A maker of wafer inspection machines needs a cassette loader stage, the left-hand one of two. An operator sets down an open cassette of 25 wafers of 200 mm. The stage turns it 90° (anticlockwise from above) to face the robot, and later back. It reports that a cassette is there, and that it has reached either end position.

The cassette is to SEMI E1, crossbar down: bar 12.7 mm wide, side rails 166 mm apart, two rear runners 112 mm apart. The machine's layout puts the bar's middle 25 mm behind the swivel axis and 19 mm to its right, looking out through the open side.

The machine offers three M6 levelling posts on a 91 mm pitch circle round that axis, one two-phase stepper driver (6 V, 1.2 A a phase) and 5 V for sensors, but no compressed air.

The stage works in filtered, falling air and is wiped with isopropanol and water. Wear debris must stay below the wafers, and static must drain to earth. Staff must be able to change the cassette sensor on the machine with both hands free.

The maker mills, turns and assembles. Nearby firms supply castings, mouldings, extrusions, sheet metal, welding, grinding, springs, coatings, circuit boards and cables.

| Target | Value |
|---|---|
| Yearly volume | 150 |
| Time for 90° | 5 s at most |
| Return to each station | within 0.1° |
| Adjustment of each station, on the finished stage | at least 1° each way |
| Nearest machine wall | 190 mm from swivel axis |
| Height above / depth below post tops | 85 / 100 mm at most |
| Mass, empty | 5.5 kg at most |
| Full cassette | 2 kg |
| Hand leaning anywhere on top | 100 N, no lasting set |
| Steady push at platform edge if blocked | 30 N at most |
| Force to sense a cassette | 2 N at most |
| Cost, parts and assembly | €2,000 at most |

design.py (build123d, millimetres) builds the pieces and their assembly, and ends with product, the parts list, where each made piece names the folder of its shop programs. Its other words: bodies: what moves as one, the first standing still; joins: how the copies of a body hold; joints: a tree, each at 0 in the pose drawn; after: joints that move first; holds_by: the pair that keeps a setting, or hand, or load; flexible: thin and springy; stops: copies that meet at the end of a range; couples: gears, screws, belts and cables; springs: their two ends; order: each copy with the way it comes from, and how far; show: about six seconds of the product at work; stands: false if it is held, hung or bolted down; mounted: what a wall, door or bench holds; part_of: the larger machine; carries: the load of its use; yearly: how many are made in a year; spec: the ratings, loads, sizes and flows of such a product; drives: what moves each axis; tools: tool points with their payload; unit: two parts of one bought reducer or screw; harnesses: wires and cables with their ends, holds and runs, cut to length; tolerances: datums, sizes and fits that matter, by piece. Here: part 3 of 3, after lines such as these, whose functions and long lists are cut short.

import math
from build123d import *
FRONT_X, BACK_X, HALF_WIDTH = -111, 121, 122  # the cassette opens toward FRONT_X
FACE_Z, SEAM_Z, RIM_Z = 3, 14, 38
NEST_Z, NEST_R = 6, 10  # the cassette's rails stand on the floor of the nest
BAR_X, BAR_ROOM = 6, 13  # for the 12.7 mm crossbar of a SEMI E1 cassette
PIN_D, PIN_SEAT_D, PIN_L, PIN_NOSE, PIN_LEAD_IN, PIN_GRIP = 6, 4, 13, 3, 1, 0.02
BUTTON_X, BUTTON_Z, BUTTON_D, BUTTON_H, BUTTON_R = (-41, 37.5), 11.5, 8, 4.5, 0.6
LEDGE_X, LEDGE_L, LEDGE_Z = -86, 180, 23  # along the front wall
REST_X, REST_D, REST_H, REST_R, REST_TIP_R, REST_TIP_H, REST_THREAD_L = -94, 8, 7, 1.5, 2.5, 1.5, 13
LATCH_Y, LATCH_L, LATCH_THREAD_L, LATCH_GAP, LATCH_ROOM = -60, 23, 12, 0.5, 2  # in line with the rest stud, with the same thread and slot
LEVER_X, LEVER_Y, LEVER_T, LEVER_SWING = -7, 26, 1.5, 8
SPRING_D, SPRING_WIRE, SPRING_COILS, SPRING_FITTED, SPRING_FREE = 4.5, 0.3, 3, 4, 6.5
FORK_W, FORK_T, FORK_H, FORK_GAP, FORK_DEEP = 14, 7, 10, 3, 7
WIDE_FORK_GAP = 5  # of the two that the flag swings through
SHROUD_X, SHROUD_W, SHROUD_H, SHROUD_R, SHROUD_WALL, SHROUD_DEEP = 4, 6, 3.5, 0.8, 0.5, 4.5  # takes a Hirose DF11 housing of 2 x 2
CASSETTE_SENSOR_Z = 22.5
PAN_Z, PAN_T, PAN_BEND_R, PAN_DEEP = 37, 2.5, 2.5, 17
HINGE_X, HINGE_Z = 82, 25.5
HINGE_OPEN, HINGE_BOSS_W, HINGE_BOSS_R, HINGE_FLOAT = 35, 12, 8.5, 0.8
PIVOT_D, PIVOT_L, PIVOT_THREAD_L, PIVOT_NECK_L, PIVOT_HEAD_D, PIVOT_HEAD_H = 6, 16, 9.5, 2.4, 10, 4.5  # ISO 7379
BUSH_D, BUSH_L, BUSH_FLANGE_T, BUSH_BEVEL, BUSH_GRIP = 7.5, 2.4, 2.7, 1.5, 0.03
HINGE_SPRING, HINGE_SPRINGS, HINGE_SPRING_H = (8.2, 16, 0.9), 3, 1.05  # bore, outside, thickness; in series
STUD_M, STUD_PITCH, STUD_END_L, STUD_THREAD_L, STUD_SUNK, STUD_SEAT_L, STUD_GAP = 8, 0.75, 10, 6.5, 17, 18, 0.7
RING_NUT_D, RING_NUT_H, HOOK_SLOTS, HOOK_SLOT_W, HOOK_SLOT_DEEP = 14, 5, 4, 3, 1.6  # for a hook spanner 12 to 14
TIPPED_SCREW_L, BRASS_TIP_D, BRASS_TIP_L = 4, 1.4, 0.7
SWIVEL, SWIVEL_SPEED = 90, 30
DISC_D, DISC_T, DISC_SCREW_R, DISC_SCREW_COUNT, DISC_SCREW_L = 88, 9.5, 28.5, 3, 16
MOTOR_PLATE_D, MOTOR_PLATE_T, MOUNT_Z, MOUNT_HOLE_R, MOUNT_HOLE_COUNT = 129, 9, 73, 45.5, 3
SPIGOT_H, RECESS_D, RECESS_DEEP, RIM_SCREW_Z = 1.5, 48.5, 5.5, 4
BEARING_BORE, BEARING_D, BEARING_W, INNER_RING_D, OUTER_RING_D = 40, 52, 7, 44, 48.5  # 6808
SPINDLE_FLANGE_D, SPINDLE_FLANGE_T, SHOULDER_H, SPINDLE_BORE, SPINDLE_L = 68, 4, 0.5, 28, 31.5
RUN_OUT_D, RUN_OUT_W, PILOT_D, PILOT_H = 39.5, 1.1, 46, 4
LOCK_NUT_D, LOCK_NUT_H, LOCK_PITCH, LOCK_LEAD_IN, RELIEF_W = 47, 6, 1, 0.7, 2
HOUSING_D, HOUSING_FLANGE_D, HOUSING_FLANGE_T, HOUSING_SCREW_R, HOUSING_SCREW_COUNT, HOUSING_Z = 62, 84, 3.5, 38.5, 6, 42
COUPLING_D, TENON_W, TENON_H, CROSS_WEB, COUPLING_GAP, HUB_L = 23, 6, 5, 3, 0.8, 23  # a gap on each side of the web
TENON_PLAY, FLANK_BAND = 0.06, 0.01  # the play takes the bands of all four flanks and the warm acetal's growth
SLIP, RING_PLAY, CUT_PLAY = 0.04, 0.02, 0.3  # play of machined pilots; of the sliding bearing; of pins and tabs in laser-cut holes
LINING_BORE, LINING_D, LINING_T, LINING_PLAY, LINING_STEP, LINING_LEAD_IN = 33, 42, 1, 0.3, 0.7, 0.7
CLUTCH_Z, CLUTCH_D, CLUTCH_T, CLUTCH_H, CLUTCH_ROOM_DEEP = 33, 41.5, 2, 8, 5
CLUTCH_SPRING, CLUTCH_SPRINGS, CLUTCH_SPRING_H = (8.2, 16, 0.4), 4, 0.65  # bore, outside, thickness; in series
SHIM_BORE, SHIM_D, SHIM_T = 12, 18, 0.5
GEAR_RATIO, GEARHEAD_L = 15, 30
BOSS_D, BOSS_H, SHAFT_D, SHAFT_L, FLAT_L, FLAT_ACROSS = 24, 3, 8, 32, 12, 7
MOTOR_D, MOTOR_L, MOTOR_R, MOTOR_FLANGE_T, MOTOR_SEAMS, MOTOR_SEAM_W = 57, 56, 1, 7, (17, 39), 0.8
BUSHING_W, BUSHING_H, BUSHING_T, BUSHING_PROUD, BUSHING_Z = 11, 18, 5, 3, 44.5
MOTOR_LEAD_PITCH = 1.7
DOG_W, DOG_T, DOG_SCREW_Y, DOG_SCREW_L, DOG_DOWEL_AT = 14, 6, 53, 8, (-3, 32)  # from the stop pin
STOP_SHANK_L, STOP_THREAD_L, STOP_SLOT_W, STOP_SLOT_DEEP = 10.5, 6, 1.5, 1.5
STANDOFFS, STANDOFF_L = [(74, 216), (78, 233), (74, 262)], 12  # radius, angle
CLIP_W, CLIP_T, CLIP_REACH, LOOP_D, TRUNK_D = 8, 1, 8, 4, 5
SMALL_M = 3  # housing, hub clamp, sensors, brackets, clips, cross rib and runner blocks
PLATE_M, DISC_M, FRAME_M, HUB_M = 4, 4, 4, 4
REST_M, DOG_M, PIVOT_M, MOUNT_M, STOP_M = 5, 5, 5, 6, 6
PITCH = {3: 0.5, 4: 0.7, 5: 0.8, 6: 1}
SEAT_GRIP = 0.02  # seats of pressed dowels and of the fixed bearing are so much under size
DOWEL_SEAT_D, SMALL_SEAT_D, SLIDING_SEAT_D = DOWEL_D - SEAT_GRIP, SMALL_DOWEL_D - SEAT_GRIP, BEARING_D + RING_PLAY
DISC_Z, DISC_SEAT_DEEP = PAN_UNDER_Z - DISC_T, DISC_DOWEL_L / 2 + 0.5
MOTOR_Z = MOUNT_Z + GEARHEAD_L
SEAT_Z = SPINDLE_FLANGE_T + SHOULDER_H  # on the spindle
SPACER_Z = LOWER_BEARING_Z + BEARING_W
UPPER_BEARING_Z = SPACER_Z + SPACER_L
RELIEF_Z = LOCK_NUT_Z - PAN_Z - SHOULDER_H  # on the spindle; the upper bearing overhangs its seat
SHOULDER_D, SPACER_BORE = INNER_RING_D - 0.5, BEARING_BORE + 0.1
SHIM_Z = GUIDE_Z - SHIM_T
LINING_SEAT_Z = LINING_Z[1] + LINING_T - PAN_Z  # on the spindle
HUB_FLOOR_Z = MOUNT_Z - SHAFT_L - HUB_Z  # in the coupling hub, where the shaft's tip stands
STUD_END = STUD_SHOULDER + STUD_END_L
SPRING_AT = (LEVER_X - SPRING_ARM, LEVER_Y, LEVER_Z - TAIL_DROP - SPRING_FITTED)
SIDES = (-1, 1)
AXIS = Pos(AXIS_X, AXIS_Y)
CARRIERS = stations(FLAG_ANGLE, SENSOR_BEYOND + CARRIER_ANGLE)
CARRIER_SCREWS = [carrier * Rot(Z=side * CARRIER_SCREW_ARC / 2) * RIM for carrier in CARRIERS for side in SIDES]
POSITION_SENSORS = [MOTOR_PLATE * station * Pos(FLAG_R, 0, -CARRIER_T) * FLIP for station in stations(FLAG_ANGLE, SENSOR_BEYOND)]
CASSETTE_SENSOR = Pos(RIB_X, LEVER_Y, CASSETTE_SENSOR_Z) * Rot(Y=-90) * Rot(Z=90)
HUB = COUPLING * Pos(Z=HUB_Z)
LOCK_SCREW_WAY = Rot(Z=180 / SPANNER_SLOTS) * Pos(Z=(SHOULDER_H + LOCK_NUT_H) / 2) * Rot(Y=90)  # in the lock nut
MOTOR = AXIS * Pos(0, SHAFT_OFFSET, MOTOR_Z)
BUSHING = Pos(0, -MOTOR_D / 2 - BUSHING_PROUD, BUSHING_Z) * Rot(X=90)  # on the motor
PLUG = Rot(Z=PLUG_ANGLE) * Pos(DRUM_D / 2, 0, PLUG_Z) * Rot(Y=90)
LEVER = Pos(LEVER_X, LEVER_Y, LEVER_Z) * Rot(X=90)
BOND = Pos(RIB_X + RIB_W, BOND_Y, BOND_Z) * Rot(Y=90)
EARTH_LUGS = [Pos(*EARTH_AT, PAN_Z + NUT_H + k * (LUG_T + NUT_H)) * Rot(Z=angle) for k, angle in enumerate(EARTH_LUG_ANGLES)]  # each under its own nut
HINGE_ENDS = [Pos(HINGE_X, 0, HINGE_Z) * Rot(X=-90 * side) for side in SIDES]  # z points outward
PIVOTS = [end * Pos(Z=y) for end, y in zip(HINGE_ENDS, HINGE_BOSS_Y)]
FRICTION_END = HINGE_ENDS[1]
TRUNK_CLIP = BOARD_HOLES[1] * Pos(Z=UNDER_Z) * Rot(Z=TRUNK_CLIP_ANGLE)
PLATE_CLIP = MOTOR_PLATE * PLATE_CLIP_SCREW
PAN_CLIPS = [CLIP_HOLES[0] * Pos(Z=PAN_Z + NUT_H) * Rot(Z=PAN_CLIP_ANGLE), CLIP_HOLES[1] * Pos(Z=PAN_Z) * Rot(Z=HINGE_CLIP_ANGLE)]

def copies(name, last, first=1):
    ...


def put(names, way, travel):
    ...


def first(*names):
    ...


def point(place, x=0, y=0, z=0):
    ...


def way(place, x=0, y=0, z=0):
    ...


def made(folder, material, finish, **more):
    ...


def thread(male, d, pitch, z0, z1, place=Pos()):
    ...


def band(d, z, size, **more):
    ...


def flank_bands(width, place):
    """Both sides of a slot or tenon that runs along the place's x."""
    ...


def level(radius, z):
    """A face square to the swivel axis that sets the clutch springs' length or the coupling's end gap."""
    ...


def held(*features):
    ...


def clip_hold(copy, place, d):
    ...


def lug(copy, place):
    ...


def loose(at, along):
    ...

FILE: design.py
def leads(copy, place, rows, pitch):
    """Flying leads that leave the unit in pairs, along the place's z."""
    spots = [(side * pitch / 2, (row - (rows - 1) / 2) * pitch) for row in range(rows) for side in SIDES]
    return {"on": copy, "by": "lead", "at": point(place), "out": way(place, z=1), "pins": {str(k): point(place, *xy) for k, xy in enumerate(spots, 1)}}


def sensor_plug(copy, place):
    return {"on": copy, "by": "DF11 4", "at": point(place, SHROUD_X, 0, -SHROUD_H), "out": way(place, z=-1), "row": way(place, y=1)}


def sensor_wires(end):
    cores = [("+5V", "red", 0.02), ("GND", "black", 0.03), (f"{end.upper()}_DARK", "white", 0.001), (f"{end.upper()}", "green", 0.005)]
    return [[net, f"board.{k}", f"{end}.{k}", f"AWG24 flex {colour}", amps] for k, (net, colour, amps) in enumerate(cores, 1)]


def stainless(size):
    return {"bought": size, "finish": "stainless steel"}


def slotted_switch(gap):
    return {"bought": f"slotted optical switch, {gap} mm gap, 5 V 20 mA, dark-on and light-on outputs, 4-pin socket", "material": "PC",
            "finish": "black plastic", "grams": 2}


def low_head(d, length, grams):
    return {**stainless(f"low head socket screw DIN 7984 M{d} x {length}, with thread lock"), "material": "stainless steel", "grams": grams,
            "threads": [thread(True, d, PITCH[d], 0, -length)]}


ABOVE, BELOW = (0, 0, 1), (0, 0, -1)
ALUMINIUM, SHEET, STAINLESS, STAINLESS_SHEET = "aluminium 6061-T6", "aluminium 5052-H32", "stainless steel 303", "stainless steel 304"
HARD_ALUMINIUM, ACETAL, BRONZE, LAMINATE = "aluminium 7075-T6", "acetal (POM)", "phosphor bronze", "phenolic laminate"
HARD_STAINLESS = "stainless steel 17-4PH"
BLACK, BLUE_BLACK = "black anodised", "#1a1d24"
GEAR_MOTOR = "two-phase stepper motor 6 V 1.2 A 0.6 N m with spur gearbox 15:1, 3 N m, frame 60"
BEARING = {"bought": "shielded ball bearing 6808-ZZ 40 x 52 x 7", "material": "bearing steel", "finish": "ground steel"}
DISC_SPRING = {"material": "spring steel", "finish": "blackened steel", "flexible": True}
CLIP = {"material": "PA6", "finish": "black plastic", "grams": 0.4, "flexible": True}
EARTH_WIRE = "AWG24 flex green-yellow"
MOTOR_LEADS = {"A": "black", "A_COM": "yellow", "A_BAR": "green", "B": "red", "B_COM": "white", "B_BAR": "blue"}

product = {
    "name": "200 mm wafer cassette loader stage, left hand",
    "yearly": 150,
    "part_of": "wafer inspection machine",
    "stands": False,
    "mounted": ["Motor plate-1"],
    "pieces": {
        "Cassette plate": made("cassette_plate", ALUMINIUM, f"{BLUE_BLACK} anodised"),
        "Locating pin": made("locating_pin", STAINLESS, "stainless steel"),
        "Runner block": made("runner_block", ACETAL, "black plastic"),  # a static-dissipative grade
        "Bumper button": made("bumper_button", ACETAL, f"{BLUE_BLACK} plastic"),
        "Cassette lever": made("cassette_lever", STAINLESS_SHEET, "stainless steel"),
        "Lever spring": made("lever_spring", "stainless steel 304", "stainless steel"),
        "Tray": made("tray", ALUMINIUM, BLACK, threads=[thread(False, REST_M, PITCH[REST_M], 0, LEDGE_Z - SEAM_Z, Pos(REST_X, y)) for y in (0, LATCH_Y)]),
        "Cross rib": made("cross_rib", ALUMINIUM, BLACK),
        "Rest stud": made("rest_stud", STAINLESS, "stainless steel", threads=[thread(True, REST_M, PITCH[REST_M], -RELIEF_W, -REST_THREAD_L)]),
        "Latch stud": made("latch_stud", STAINLESS, "stainless steel", threads=[thread(True, REST_M, PITCH[REST_M], LATCH_THREAD_L - LATCH_L, -LATCH_L)]),
        "Hinge bush": made("hinge_bush", BRONZE, "black oxide"),
        "Wear washer": made("wear_washer", STAINLESS_SHEET, "black oxide"),
        "Friction washer": made("friction_washer", BRONZE, "black oxide"),
        "Friction pivot": made("friction_pivot", HARD_STAINLESS, "stainless steel",
                               threads=[thread(True, STUD_M, STUD_PITCH, STUD_END - STUD_THREAD_L, STUD_END)]),
        "Friction nut": made("friction_nut", BRONZE, "black oxide", threads=[thread(False, STUD_M, STUD_PITCH, 0, RING_NUT_H)]),
        "Base pan": made("base_pan", SHEET, BLACK),
        "Drum": made("drum", SHEET, BLACK),
        "Stop dog": made("stop_dog", STAINLESS_SHEET, "stainless steel"),
        "Sensor flag": made("sensor_flag", STAINLESS_SHEET, "stainless steel"),
        "Motor plate": made("motor_plate", ALUMINIUM, BLACK),
        "Bearing housing": made("bearing_housing", ALUMINIUM, "aluminium"),

        "Spindle": made("spindle", STAINLESS, "stainless steel", threads=[thread(True, BEARING_BORE, LOCK_PITCH, RELIEF_Z + RELIEF_W, SPINDLE_L)]),
        "Bearing spacer": made("bearing_spacer", STAINLESS, "stainless steel"),
        "Spindle lock nut": made("spindle_lock_nut", HARD_ALUMINIUM, "aluminium", threads=[thread(False, BEARING_BORE, LOCK_PITCH, 0, LOCK_NUT_H)]),
        "Drive disc": made("drive_disc", ALUMINIUM, BLACK),
        "Spring guide": made("spring_guide", BRONZE, "bronze"),
        "Pressure plate": made("pressure_plate", STAINLESS_SHEET, "stainless steel"),
        "Clutch lining": made("clutch_lining", LAMINATE, "brown plastic"),
        "Clutch plate": made("clutch_plate", STAINLESS, "stainless steel"),
        "Coupling cross": made("coupling_cross", ACETAL, "white plastic"),
        "Coupling hub": made("coupling_hub", HARD_ALUMINIUM, "aluminium"),
        "Stop eccentric": made("stop_eccentric", STAINLESS, "stainless steel",
                               threads=[thread(True, STOP_M, PITCH[STOP_M], STOP_SHANK_L - STOP_THREAD_L, STOP_SHANK_L)]),
        "Home sensor bracket": made("home_sensor_bracket", ALUMINIUM, BLACK),
        "Transfer sensor bracket": made("transfer_sensor_bracket", ALUMINIUM, BLACK),
        "Board bracket": made("board_bracket", SHEET, BLACK),
        "Interface board": made("interface_board", "FR4", "green plastic"),

        "Stepper motor case": {"bought": GEAR_MOTOR, "material": "laminated steel", "finish": "black paint", "grams": 585},
        "Stepper motor shaft": {"bought": GEAR_MOTOR, "material": "steel", "finish": "ground steel", "grams": 15},
        "Lead bushing": {"bought": GEAR_MOTOR, "material": "PA6", "finish": "#6e2f32 plastic", "grams": 1},
        "Gearhead case": {"bought": GEAR_MOTOR, "material": "die-cast aluminium", "finish": "black paint", "grams": 210},
        "Gearhead shaft": {"bought": GEAR_MOTOR, "material": "steel", "finish": "ground steel", "grams": 30},
        "Bearing inner ring": {**BEARING, "grams": 14},
        "Bearing outer ring": {**BEARING, "grams": 19},
        "Wave washer": {"bought": "wave spring washer for bearing 6808, 51.6 x 45 x 0.6, free height 4.4, 100 N at 2.4", "material": "spring steel",
                        "finish": "bright steel", "grams": 2.4, "flexible": True},
        "Clutch spring": {"bought": "disc spring DIN 2093 C 16 x 8.2 x 0.4, free height 0.9, 131 N at 0.65", **DISC_SPRING, "grams": 0.5},
        "Hinge spring": {"bought": "disc spring DIN 2093 A 16 x 8.2 x 0.9, free height 1.25, 790 N at 1.05", **DISC_SPRING, "grams": 1},
        "Home sensor": slotted_switch(WIDE_FORK_GAP),
        "Transfer sensor": slotted_switch(WIDE_FORK_GAP),
        "Cassette sensor": slotted_switch(FORK_GAP),
        "Hole plug": {"bought": "snap-in blanking plug for a 16 mm hole, head 18.5", "material": "PA6", "finish": "black plastic", "grams": 0.8},
        "Loop clip": {"bought": "miniature nylon cable clamp 4 mm, 8 wide, M3", **CLIP},
        "Trunk clip": {"bought": "miniature nylon cable clamp 5 mm, 8 wide, M3", **CLIP},
        "Standoff": {"bought": "hexagon standoff M3 x 12, female-female, 5.5 across flats, brass", "material": "brass", "finish": "brass",
                     "grams": 2.1, "threads": [thread(False, SMALL_M, PITCH[SMALL_M], 0, STANDOFF_L)]},
        "Grommet": {"bought": "rubber grommet for a 16 mm hole, 16 x 13, 2.5 mm panel", "material": "rubber EPDM", "finish": "black rubber",
                    "grams": 0.7, "flexible": True},
        "Pivot screw": {**stainless(f"shoulder screw {PIVOT_D} x {PIVOT_L}, M{PIVOT_M}, ISO 7379, stainless, with thread lock"), "material": "stainless steel",
                        "grams": 7.3, "threads": [thread(True, PIVOT_M, PITCH[PIVOT_M], -PIVOT_NECK_L, -PIVOT_THREAD_L)]},
        "Cross pin": {"bought": "slotted spring pin ISO 8752 2.5 x 12", "material": "spring steel", "finish": "blackened steel", "grams": 0.3, "flexible": True},
        "Friction nut set screw": {**stainless("set screw M3 x 4 with brass tip"), "material": "stainless steel", "grams": 0.14,
                                   "threads": [thread(True, SMALL_M, PITCH[SMALL_M], BRASS_TIP_L, TIPPED_SCREW_L)]},
        "Clutch shim": {**stainless("shim ring DIN 988 12 x 18 x 0.5"), "material": "stainless steel", "grams": 0.6},
        "Motor lock washer": {**stainless("spring lock washer M4, DIN 127 B, 4.1 x 7.6 x 0.9"), "material": "stainless steel", "grams": 0.2},
        "Motor screw": stainless("ISO4762 M4x45"),
        # The other screws and nuts take a low-outgassing thread lock, but for the jam-nutted stops, rest stud and earth stud, and the latch with its nylon patch
        "Disc screw": low_head(DISC_M, DISC_SCREW_L, 2.1),
        "Front plate screw": stainless("ISO4762 M4x12"),
        "Rear plate screw": stainless("ISO4762 M4x20"),
        "Dog screw": low_head(DOG_M, DOG_SCREW_L, 2.3),
        **dict.fromkeys(["Housing screw", "Sensor bracket screw", "Board bracket screw", "Cassette sensor screw"], stainless("ISO4762 M3x8")),
        "Position sensor screw": stainless("ISO4762 M3x6"),
        "Hub clamp screw": stainless("ISO4762 M3x10"),
        **dict.fromkeys(["Board screw", "Bonding screw", "Loop clip screw"], stainless("ISO7380 M3x6")),
        **dict.fromkeys(["Standoff screw", "Flag screw", "Hinge clip screw"], stainless("ISO7380 M3x8")),
        "Trunk clip screw": stainless("ISO7380 M3x10"),
        **dict.fromkeys(["Earth stud", "Clip stud"], stainless("ISO7380 M3x12")),
        "Rib screw": stainless("ISO10642 M3x8"),
        "Runner screw": stainless("ISO10642 M3x12"),
        "Coupling set screw": stainless("ISO4026 M4x8"),
        "Lock nut set screw": stainless("ISO4026 M3x3"),
        "Stop nut": stainless("ISO4035 M6"),
        "Rest nut": stainless("ISO4035 M5"),
        **dict.fromkeys(["Flag nut", "Earth nut", "Clip nut"], stainless("ISO4032 M3")),
        **dict.fromkeys(["Sensor bracket washer", "Clip washer"], stainless("ISO7089 M3")),
        **dict.fromkeys(["Dog dowel", "Plate dowel"], stainless("ISO2338 3x8")),
        **dict.fromkeys(["Flag dowel", "Key pin"], stainless("ISO2338 2.5x6")),
        "Disc dowel": stainless("ISO2338 3x12"),
        "Lever pin": stainless("ISO2338 3x24"),
        "Stop pin": stainless("ISO2338 6x16"),
    },
    "bodies": {
        "mount": ["Motor plate-1"],
        "rotor": ["Stepper motor shaft-1"],
        "platform": ["Gearhead shaft-1", "Coupling hub-1", *copies("Hub clamp screw", 2), "Coupling set screw-1",
                     "Coupling cross-1", "Clutch plate-1",  # the cross floats in its slots, and the clutch plate slips at a stop
                     *copies("Clutch lining", 2), "Pressure plate-1", *copies("Clutch spring", CLUTCH_SPRINGS), "Spring guide-1", "Clutch shim-1",
                     "Spindle-1", *copies("Bearing inner ring", 2), "Bearing spacer-1", "Spindle lock nut-1", "Lock nut set screw-1",
                     "Drive disc-1", "Disc dowel-1", *copies("Disc screw", 3),
                     "Base pan-1", "Drum-1", "Hole plug-1", "Stop dog-1", "Stop pin-1", "Dog dowel-1", "Dog screw-1", "Sensor flag-1",
                     "Flag dowel-1", *copies("Flag screw", 2), *copies("Flag nut", 2), "Earth stud-1", *copies("Earth nut", 3),
                     "Clip stud-1", "Hinge clip screw-1", *copies("Clip nut", 3), *copies("Loop clip", 3, first=2), *copies("Clip washer", 4, first=3),
                     "Grommet-1", *copies("Hinge bush", 2), "Key pin-2", "Wear washer-2"],
        "tray": ["Tray-1", "Cross rib-1", "Pivot screw-1", "Friction pivot-1", "Cross pin-1", "Key pin-1", "Wear washer-1", "Friction washer-1",
                 *copies("Hinge spring", HINGE_SPRINGS), "Friction nut-1", "Friction nut set screw-1",
                 "Bonding screw-1", *copies("Rib screw", 2), "Rest stud-1", "Rest nut-1", "Latch stud-1", "Cassette sensor-1", *copies("Cassette sensor screw", 2),
                 "Cassette plate-1", *copies("Front plate screw", 2), *copies("Rear plate screw", 2),
                 *copies("Plate dowel", 2), *copies("Locating pin", 5), *copies("Runner block", 2),
                 *copies("Runner screw", 4), *copies("Bumper button", 2), "Lever spring-1"],
        "lever": ["Cassette lever-1", "Lever pin-1"],
    },
    "joins": [
        ["Drum-1", "Base pan-1", "weld"],
        ["Hole plug-1", "Drum-1", "snap"],
        ["Coupling hub-1", "Gearhead shaft-1", "clamp"],
        ["Bearing outer ring-1", "Bearing housing-1", "press"],
        ["Disc dowel-1", "Drive disc-1", "press"],
        ["Lever pin-1", "Cassette lever-1", "press"],
        *[[pin, "Stop dog-1", "press"] for pin in ("Stop pin-1", "Dog dowel-1")],
        *[[copy, "Base pan-1", "press"] for copy in (*copies("Hinge bush", 2), "Key pin-2", "Flag dowel-1")],
        *[[pin, "Cross rib-1", "press"] for pin in ("Key pin-1", "Cross pin-1")],
        *[[pin, "Cassette plate-1", "press"] for pin in copies("Locating pin", 5) + copies("Plate dowel", 2) + copies("Bumper button", 2)],
    ],
    "joints": [
        {"name": "swivel", "type": "hinge", "on": "mount", "moves": "platform", "at": point(AXIS, z=SPACER_Z), "axis": [0, 0, -1], "range": [0, SWIVEL]},
        {"name": "rotor", "type": "hinge", "on": "mount", "moves": "rotor", "at": point(MOTOR), "axis": [0, 0, -1]},
        {"name": "tray", "type": "hinge", "on": "platform", "moves": "tray", "at": [HINGE_X, 0, HINGE_Z], "axis": [0, -1, 0], "range": [0, HINGE_OPEN],
         "holds_by": ["Friction washer-1", "Wear washer-2"]},
        {"name": "cassette lever", "type": "hinge", "on": "tray", "moves": "lever", "at": point(LEVER), "axis": [0, -1, 0], "range": [0, LEVER_SWING]},
    ],
    "stops": [
        {"joint": "swivel", "at": 0, "between": ["Stop pin-1", "Stop eccentric-1"]},
        {"joint": "swivel", "at": SWIVEL, "between": ["Stop pin-1", "Stop eccentric-2"]},
        {"joint": "tray", "at": 0, "between": ["Rest stud-1", "Base pan-1"]},
        {"joint": "tray", "at": HINGE_OPEN, "between": ["Tray-1", "Base pan-1"]},
        {"joint": "cassette lever", "at": 0, "between": ["Cassette lever-1", "Tray-1"]},
        {"joint": "cassette lever", "at": LEVER_SWING, "between": ["Cassette lever-1", "Cassette plate-1"]},
    ],
    "couples": [{"follows": "rotor", "drive": "swivel", "ratio": GEAR_RATIO, "between": ["Stepper motor shaft-1", "Gearhead shaft-1"], "unit": True}],
    "springs": [{"copy": "Lever spring-1", "from": ["tray", list(SPRING_AT)], "to": ["lever", point(Pos(*SPRING_AT), z=SPRING_FITTED)]}],
    # The motor gives 0.2 N m at 75 rpm x 15 x 0.81 = 2.4 N m; the clutch passes 1.47 of them as it slides, and 1.7 as it breaks away at a friction of 0.35
    "drives": [{"joint": "swivel", "by": ["Stepper motor case-1", "Stepper motor shaft-1"], "rated": 1.47, "peak": 1.7, "speed": SWIVEL_SPEED, "brake": False}],
    "tools": [{"on": "Cassette plate-1", "at": [BAR_X, 0, NEST_Z], "payload_kg": 2}],  # a cassette with 25 wafers
    "carries": [{"on": ["Cassette plate-1"], "newtons": 20, "way": list(ABOVE)}],  # its weight, as it acts in service
    # All power comes from the host, whose stop button and interlocks cut it, through J1 of the interface board:
    # two motor phases of 6 V 1.2 A from its stepper driver, on to the motor by J2; 5 V 0.1 A for the board and its sensors
    # (cassette on J3, transfer on J4, home on J5); earth, to the motor plate by the standoffs, by a wire from J3 to the pan's stud, and from
    # there across the hinge to the cross rib, whose screws and masked seats bond the tray and the cassette plate.
    "harnesses": [
        {"name": "Motor cable", "after": "Board screw-3",
         "ends": {"board": {"board": "Interface board-1", "ref": "J2"}, "motor": leads("Stepper motor case-1", MOTOR * BUSHING * Pos(Z=-BUSHING_T), 3, MOTOR_LEAD_PITCH)},
         "holds": {"leads": loose((-22.5, -12, 138.5), (-0.5, -0.6, -0.6)), "boot": loose((-36, -28, 126.5), (-0.5, -0.7, -0.5)),
                   "sleeve": loose((-42.5, -42, 115), (-0.05, -0.65, -0.75)), "tail": loose((-36, -70, 71), (0.1, -0.4, -0.9))},
         "runs": [["motor", 19, "leads"],
                  {"via": ["leads", 24.5, "boot"], "cover": "shrink"},
                  {"via": ["boot", 19.5, "sleeve"], "cover": "braid"},
                  {"via": ["sleeve", 53, "tail"], "cover": "clear sleeve"},  # sleeve and shrink lie over the braid and make the cable 7 across
                  ["tail", 13.5, "board"]],
         "wires": [[net, f"board.{k}", f"motor.{k}", f"AWG22 {colour}", 1.2] for k, (net, colour) in enumerate(MOTOR_LEADS.items(), 1)]},
        {"name": "Transfer sensor cable", "after": "Board screw-3",
         "ends": {"board": {"board": "Interface board-1", "ref": "J4"}, "transfer": sensor_plug("Transfer sensor-1", POSITION_SENSORS[1])},
         "runs": [["board", 31, [-85, -8, 73], "transfer"]],
         "wires": sensor_wires("transfer")},
        {"name": "Home sensor cable", "after": "Trunk clip-1",
         "ends": {"board": {"board": "Interface board-1", "ref": "J5"}, "home": sensor_plug("Home sensor-1", POSITION_SENSORS[0])},
         "holds": {"trunk": clip_hold("Trunk clip-1", TRUNK_CLIP, TRUNK_D),
                   "sleeve": loose((-62, -41, 76.5), (0.95, -0.35, 0.15)), "boot": loose((-38, -47, 77.5), (1, -0.2, 0)),
                   "leads": loose((-17, -51, 75), (1, -0.05, -0.6))},
         "runs": [["board", 37, "trunk"],
                  {"via": ["trunk", 39, [-81, -37, 70], "sleeve"], "cover": "clear sleeve"},
                  {"via": ["sleeve", 25, "boot"], "cover": "braid"},
                  {"via": ["boot", 22, "leads"], "cover": "shrink"},
                  ["leads", 32, [-8, -50.5, 69.5], [4, -46, 72], "home"]],
         "wires": sensor_wires("home")},
        # Laid on the open pan; its last two clips and its plug lie outside the motor plate, so the platform comes off with it
        {"name": "Platform harness", "after": "Loop clip-3",
         "ends": {"board": {"board": "Interface board-1", "ref": "J3", "after": "Trunk clip-1"},
                  "cassette": sensor_plug("Cassette sensor-1", CASSETTE_SENSOR),
                  "earth": lug("Earth stud-1", EARTH_LUGS[1])},
         "holds": {"trunk": {**clip_hold("Trunk clip-1", TRUNK_CLIP, TRUNK_D), "after": "Trunk clip-1"},
                   "plate": {**clip_hold("Loop clip-1", PLATE_CLIP, LOOP_D), "after": "Loop clip-1"},
                   "pan": clip_hold("Loop clip-2", PAN_CLIPS[0], LOOP_D), "hinge": clip_hold("Loop clip-3", PAN_CLIPS[1], LOOP_D),
                   "arch start": loose((-75, -28, 74.5), (0.9, -0.25, 0.4)), "arch end": loose((40, -44, 81.5), (0.65, 0.55, -0.5))},
         "runs": [["board", 24, "trunk"],
                  {"via": ["trunk", 29, [-83, -34, 70], "arch start"], "cover": "clear sleeve"},
                  {"via": ["arch start", 126.5, [-48, -39, 85], [-22, -48, 91], [3, -53, 93], [24, -51, 90], "arch end"],
                   "cover": "braid"},  # stands still while the platform turns
                  {"via": ["arch end", 77, [48, -32, 74], [53, -14, 66], [52, 5, 61], "plate"],
                   "cover": "clear sleeve"},  # dressed inward, clear of the swinging drum
                  {"via": ["plate", 89, [39, 51, 60], [19, 65, 54], [8, 58, 45], "pan"],
                   "cover": "clear sleeve"},  # rolls round the bearing housing as the platform turns
                  ["pan", 100, [28, 33, 39], [45, 40, 39], [45, 60, 39], "earth"],
                  {"via": ["pan", 51, [32, 29, 41], "hinge"], "cover": "clear sleeve"},
                  {"via": ["hinge", 64, [72, 23, 42], [81, 22.5, PAN_Z], [80, 26, 26], [71, 30, CASSETTE_SENSOR_Z], "cassette"],
                   "cover": "clear sleeve"}],  # bends on the hinge axis
         "wires": [*sensor_wires("cassette"), ["EARTH", "board.5", "earth.1", EARTH_WIRE]]},
        {"name": "Bonding strap", "after": "Bonding screw-1",
         "ends": {"pan": lug("Earth stud-1", EARTH_LUGS[0]), "rib": lug("Bonding screw-1", BOND * Rot(Z=90))},
         "runs": [["pan", 127, [55, 68, 39], [78, 45, 42], [85, 30, 42], [85, 26, 34], [85, 23, 25], [91, 17, 21], "rib"]],
         "wires": [["EARTH", "pan.1", "rib.1", EARTH_WIRE]]},
    ],
    "order": [
        first("Motor plate-1"),
        {"group": "gear motor", "steps": [
            first("Gearhead case-1", "Gearhead shaft-1", "Stepper motor case-1", "Stepper motor shaft-1", "Lead bushing-1"),
            put("Coupling hub-1", BELOW, 35),
            put(copies("Hub clamp screw", 2), way(HUB, y=1), 20),
            put("Coupling set screw-1", way(HUB, x=1), 15)]},
        put("@gear motor", ABOVE, 40),
        put(copies("Motor lock washer", 4), ABOVE, 55),
        put(copies("Motor screw", 4), ABOVE, 100),
        {"group": "lock nut", "steps": [first("Spindle lock nut-1"), put("Lock nut set screw-1", way(LOCK_SCREW_WAY, z=1), 10)]},
        {"group": "spindle", "steps": [
            first("Bearing housing-1"),
            put(["Bearing outer ring-1", "Bearing inner ring-1"], BELOW, 15),
            put("Spindle-1", BELOW, 35),
            put("Bearing spacer-1", ABOVE, 30),
            put("Wave washer-1", ABOVE, 25),
            put(["Bearing outer ring-2", "Bearing inner ring-2"], ABOVE, 20),
            put("@lock nut", ABOVE, 15)]},
        put("@spindle", BELOW, 40),
        put(copies("Housing screw", 6), BELOW, 35),
        put(copies("Stop eccentric", 2), BELOW, 35),
        put(copies("Stop nut", 2), ABOVE, 15),
        *[step for k, name in enumerate(("Home", "Transfer")) for step in (
            {"group": f"{name} sensor", "steps": [first(f"{name} sensor bracket-1"), put(f"{name} sensor-1", BELOW, 15),
                                                  put(copies("Position sensor screw", 2 * k + 2, first=2 * k + 1), BELOW, 15)]},
            put(f"@{name} sensor", way(CARRIERS[k], x=1), 25))],
        *[put(f"Sensor bracket {name}-{k}", way(place, z=1), 15) for k, place in enumerate(CARRIER_SCREWS, 1) for name in ("washer", "screw")],
        put("Board bracket-1", BELOW, 30),
        put(copies("Board bracket screw", 3), BELOW, 35),
        put(copies("Standoff", 3), BELOW, 30),
        put(copies("Standoff screw", 2), ABOVE, 20),
        put("Interface board-1", BELOW, 25),
        put(copies("Board screw", 3), BELOW, 20),
        {"group": "stop dog", "steps": [first("Stop dog-1"), put(["Stop pin-1", "Dog dowel-1"], ABOVE, 15)]},
        {"group": "rib", "steps": [
            first("Cross rib-1"),
            *[put(name, way(FRICTION_END, z=1), 10) for name in ("Key pin-1", "Wear washer-1")],
            put("Cassette sensor-1", way(CASSETTE_SENSOR, z=1), 10),
            put(copies("Cassette sensor screw", 2), way(CASSETTE_SENSOR, z=1), 15)]},
        {"group": "pan", "steps": [
            first("Base pan-1"),
            put("Drum-1", ABOVE, 30),
            put("Flag dowel-1", BELOW, 20),
            put("Key pin-2", way(FRICTION_END, z=1), 10),
            *[put(f"Hinge bush-{k}", way(end, z=-1), 10) for k, end in enumerate(HINGE_ENDS, 1)],
            put("@stop dog", ABOVE, 40),
            put(["Sensor flag-1", "Grommet-1"], ABOVE, 40),
            put(["Dog screw-1", *copies("Flag screw", 2), "Earth stud-1", "Clip stud-1", "Hinge clip screw-1"], BELOW, 30),
            put([*copies("Flag nut", 2), "Earth nut-1", "Clip nut-1"], ABOVE, 40),
            put("@rib", BELOW, 20),
            put("Wear washer-2", way(FRICTION_END, z=1), 10),
            *[put(name, way(pivot, z=1), 35) for name, pivot in zip(("Pivot screw-1", "Friction pivot-1"), PIVOTS)],
            put("Cross pin-1", BELOW, 20),
            *[put(name, way(FRICTION_END, z=1), 15) for name in ("Friction washer-1", *copies("Hinge spring", HINGE_SPRINGS), "Friction nut-1")],
            put("Friction nut set screw-1", ABOVE, 10),
            put("Bonding screw-1", way(BOND, z=1), 10),
            *[put(names, ABOVE, 40) for names in ("Earth nut-2", copies("Loop clip", 3, first=2), copies("Clip washer", 4, first=3),
                                                  [*copies("Clip nut", 3, first=2), "Earth nut-3"])]]},
        put("@pan", BELOW, 45),
        {"group": "clutch", "steps": [
            first("Drive disc-1"),
            *[put(name, ABOVE, 15) for name in ("Disc dowel-1", "Clutch shim-1", "Spring guide-1", *copies("Clutch spring", CLUTCH_SPRINGS),
                                                "Pressure plate-1", "Clutch lining-1", "Clutch plate-1", "Clutch lining-2", "Coupling cross-1")]]},
        put("@clutch", BELOW, 35),
        put(copies("Disc screw", 3), BELOW, 25),
        *[put(name, way(PLATE_CLIP, z=1), 15) for name in ("Loop clip-1", "Clip washer-2", "Loop clip screw-1")],
        *[put(name, ABOVE, 20) for name in ("Trunk clip-1", "Clip washer-1", "Trunk clip screw-1")],
        {"group": "rest stud", "steps": [first("Rest stud-1"), put("Rest nut-1", BELOW, 15)]},
        {"group": "tray", "steps": [first("Tray-1"), put("@rest stud", ABOVE, 30), put("Latch stud-1", ABOVE, 30)]},
        put("@tray", BELOW, 30),
        put(copies("Rib screw", 2), BELOW, 15),
        {"group": "lever", "steps": [first("Cassette lever-1"), put("Lever pin-1", (0, 1, 0), 20)]},
        {"group": "cassette plate", "steps": [
            first("Cassette plate-1"),
            put(copies("Locating pin", 5) + copies("Runner block", 2), BELOW, 20),
            put(copies("Runner screw", 4), BELOW, 20),
            put(copies("Bumper button", 2), (0, -1, 0), 15),
            put([*copies("Plate dowel", 2), "Lever spring-1"], ABOVE, 15),
            put("@lever", ABOVE, 20)]},
        put("@cassette plate", BELOW, 20),
        put(copies("Front plate screw", 2) + copies("Rear plate screw", 2), BELOW, 35),
        put("Hole plug-1", way(PLUG, z=1), 15),
    ],
    "tolerances": {  # the drawn sizes of pressed seats hold their interference; the bands lie evenly about them
        "Spindle": held(band(BEARING_BORE, SEAT_Z + BEARING_W / 2, "js5"), band(PILOT_D - SLIP, -PILOT_H / 2, "js7"),
                        level(SHOULDER_D / 2 - 1, SEAT_Z), level(LINING_BORE / 2, LINING_SEAT_Z)),
        "Bearing housing": held(band(BEARING_D - SEAT_GRIP, BEARING_W / 2, "JS7"),
                                band(SLIDING_SEAT_D, UPPER_BEARING_Z + BEARING_W / 2 - HOUSING_Z, "JS6"),  # 52 G6
                                level(OUTER_RING_D / 2 + 1, SPACER_Z - HOUSING_Z)),
        "Motor plate": held(band(SLIDING_SEAT_D - SLIP, -SPIGOT_H / 2, "js7"), band(BOSS_D, MOTOR_PLATE_T - BOSS_H / 2, "H7"), level(HOUSING_D / 2, 0)),
        "Drive disc": held({**band(PILOT_D, 0, "H7"), "at": [-PILOT_D / 2, 0, DISC_T - 1]}, level(SHIM_BORE / 2, SHIM_Z - DISC_Z)),
        "Coupling hub": held(band(SHAFT_D, HUB_L / 2, "H7"), *flank_bands(TENON_W, Pos(Z=TENON_H / 2) * Rot(Z=90)),
                             level(SHAFT_D / 4, HUB_FLOOR_Z), level(COUPLING_D / 3, 0)),
        "Clutch plate": held(*flank_bands(TENON_W, Pos(Z=CLUTCH_H - TENON_H / 2)), level(CLUTCH_D / 2 - 1, CLUTCH_T), level(COUPLING_D / 3, CLUTCH_H)),
        "Coupling cross": held(*flank_bands(TENON_W - TENON_PLAY, Pos(Z=-TENON_H / 2)),
                               *flank_bands(TENON_W - TENON_PLAY, Pos(Z=CROSS_WEB + TENON_H / 2) * Rot(Z=90))),
        "Hinge bush": held(band(BUSH_D + BUSH_GRIP, -BUSH_L / 2, "js6")),
        "Friction pivot": held(band(PIVOT_D, 0, "h7")),
        "Locating pin": held(band(PIN_SEAT_D + PIN_GRIP, (NEST_Z + PIN_L) / 2, "js6")),
    },
    "show": [
        {"move": {"cassette lever": 6}, "seconds": 0.4},
        {"move": {"swivel": SWIVEL}, "seconds": SWIVEL / SWIVEL_SPEED},
        {"move": {"swivel": 0}, "seconds": SWIVEL / SWIVEL_SPEED},
        {"move": {"cassette lever": 0}, "seconds": 0.3},
        {"move": {"tray": 26}, "seconds": 1},
        {"move": {"tray": 0}, "seconds": 0.8},
    ],
    "spec": {"grams": 4400, "size": [BACK_X - FRONT_X, 2 * HALF_WIDTH + BUTTON_H, MOTOR_Z + MOTOR_L],
             "wafer": 200, "volts": 6, "watts": 15, "rpm": 5, "range_c": [18, 28],
             "mates": [["Motor plate-1", f"PCD {2 * MOUNT_HOLE_R:g}"]],
             "loads": [{"joint": "swivel", "newton_metres": 3},
                       {"on": "Cassette plate-1", "newtons": 100, "way": list(ABOVE), "at": [HINGE_X, 0, NEST_Z]}]},  # a hand that leans on the stage in service
}
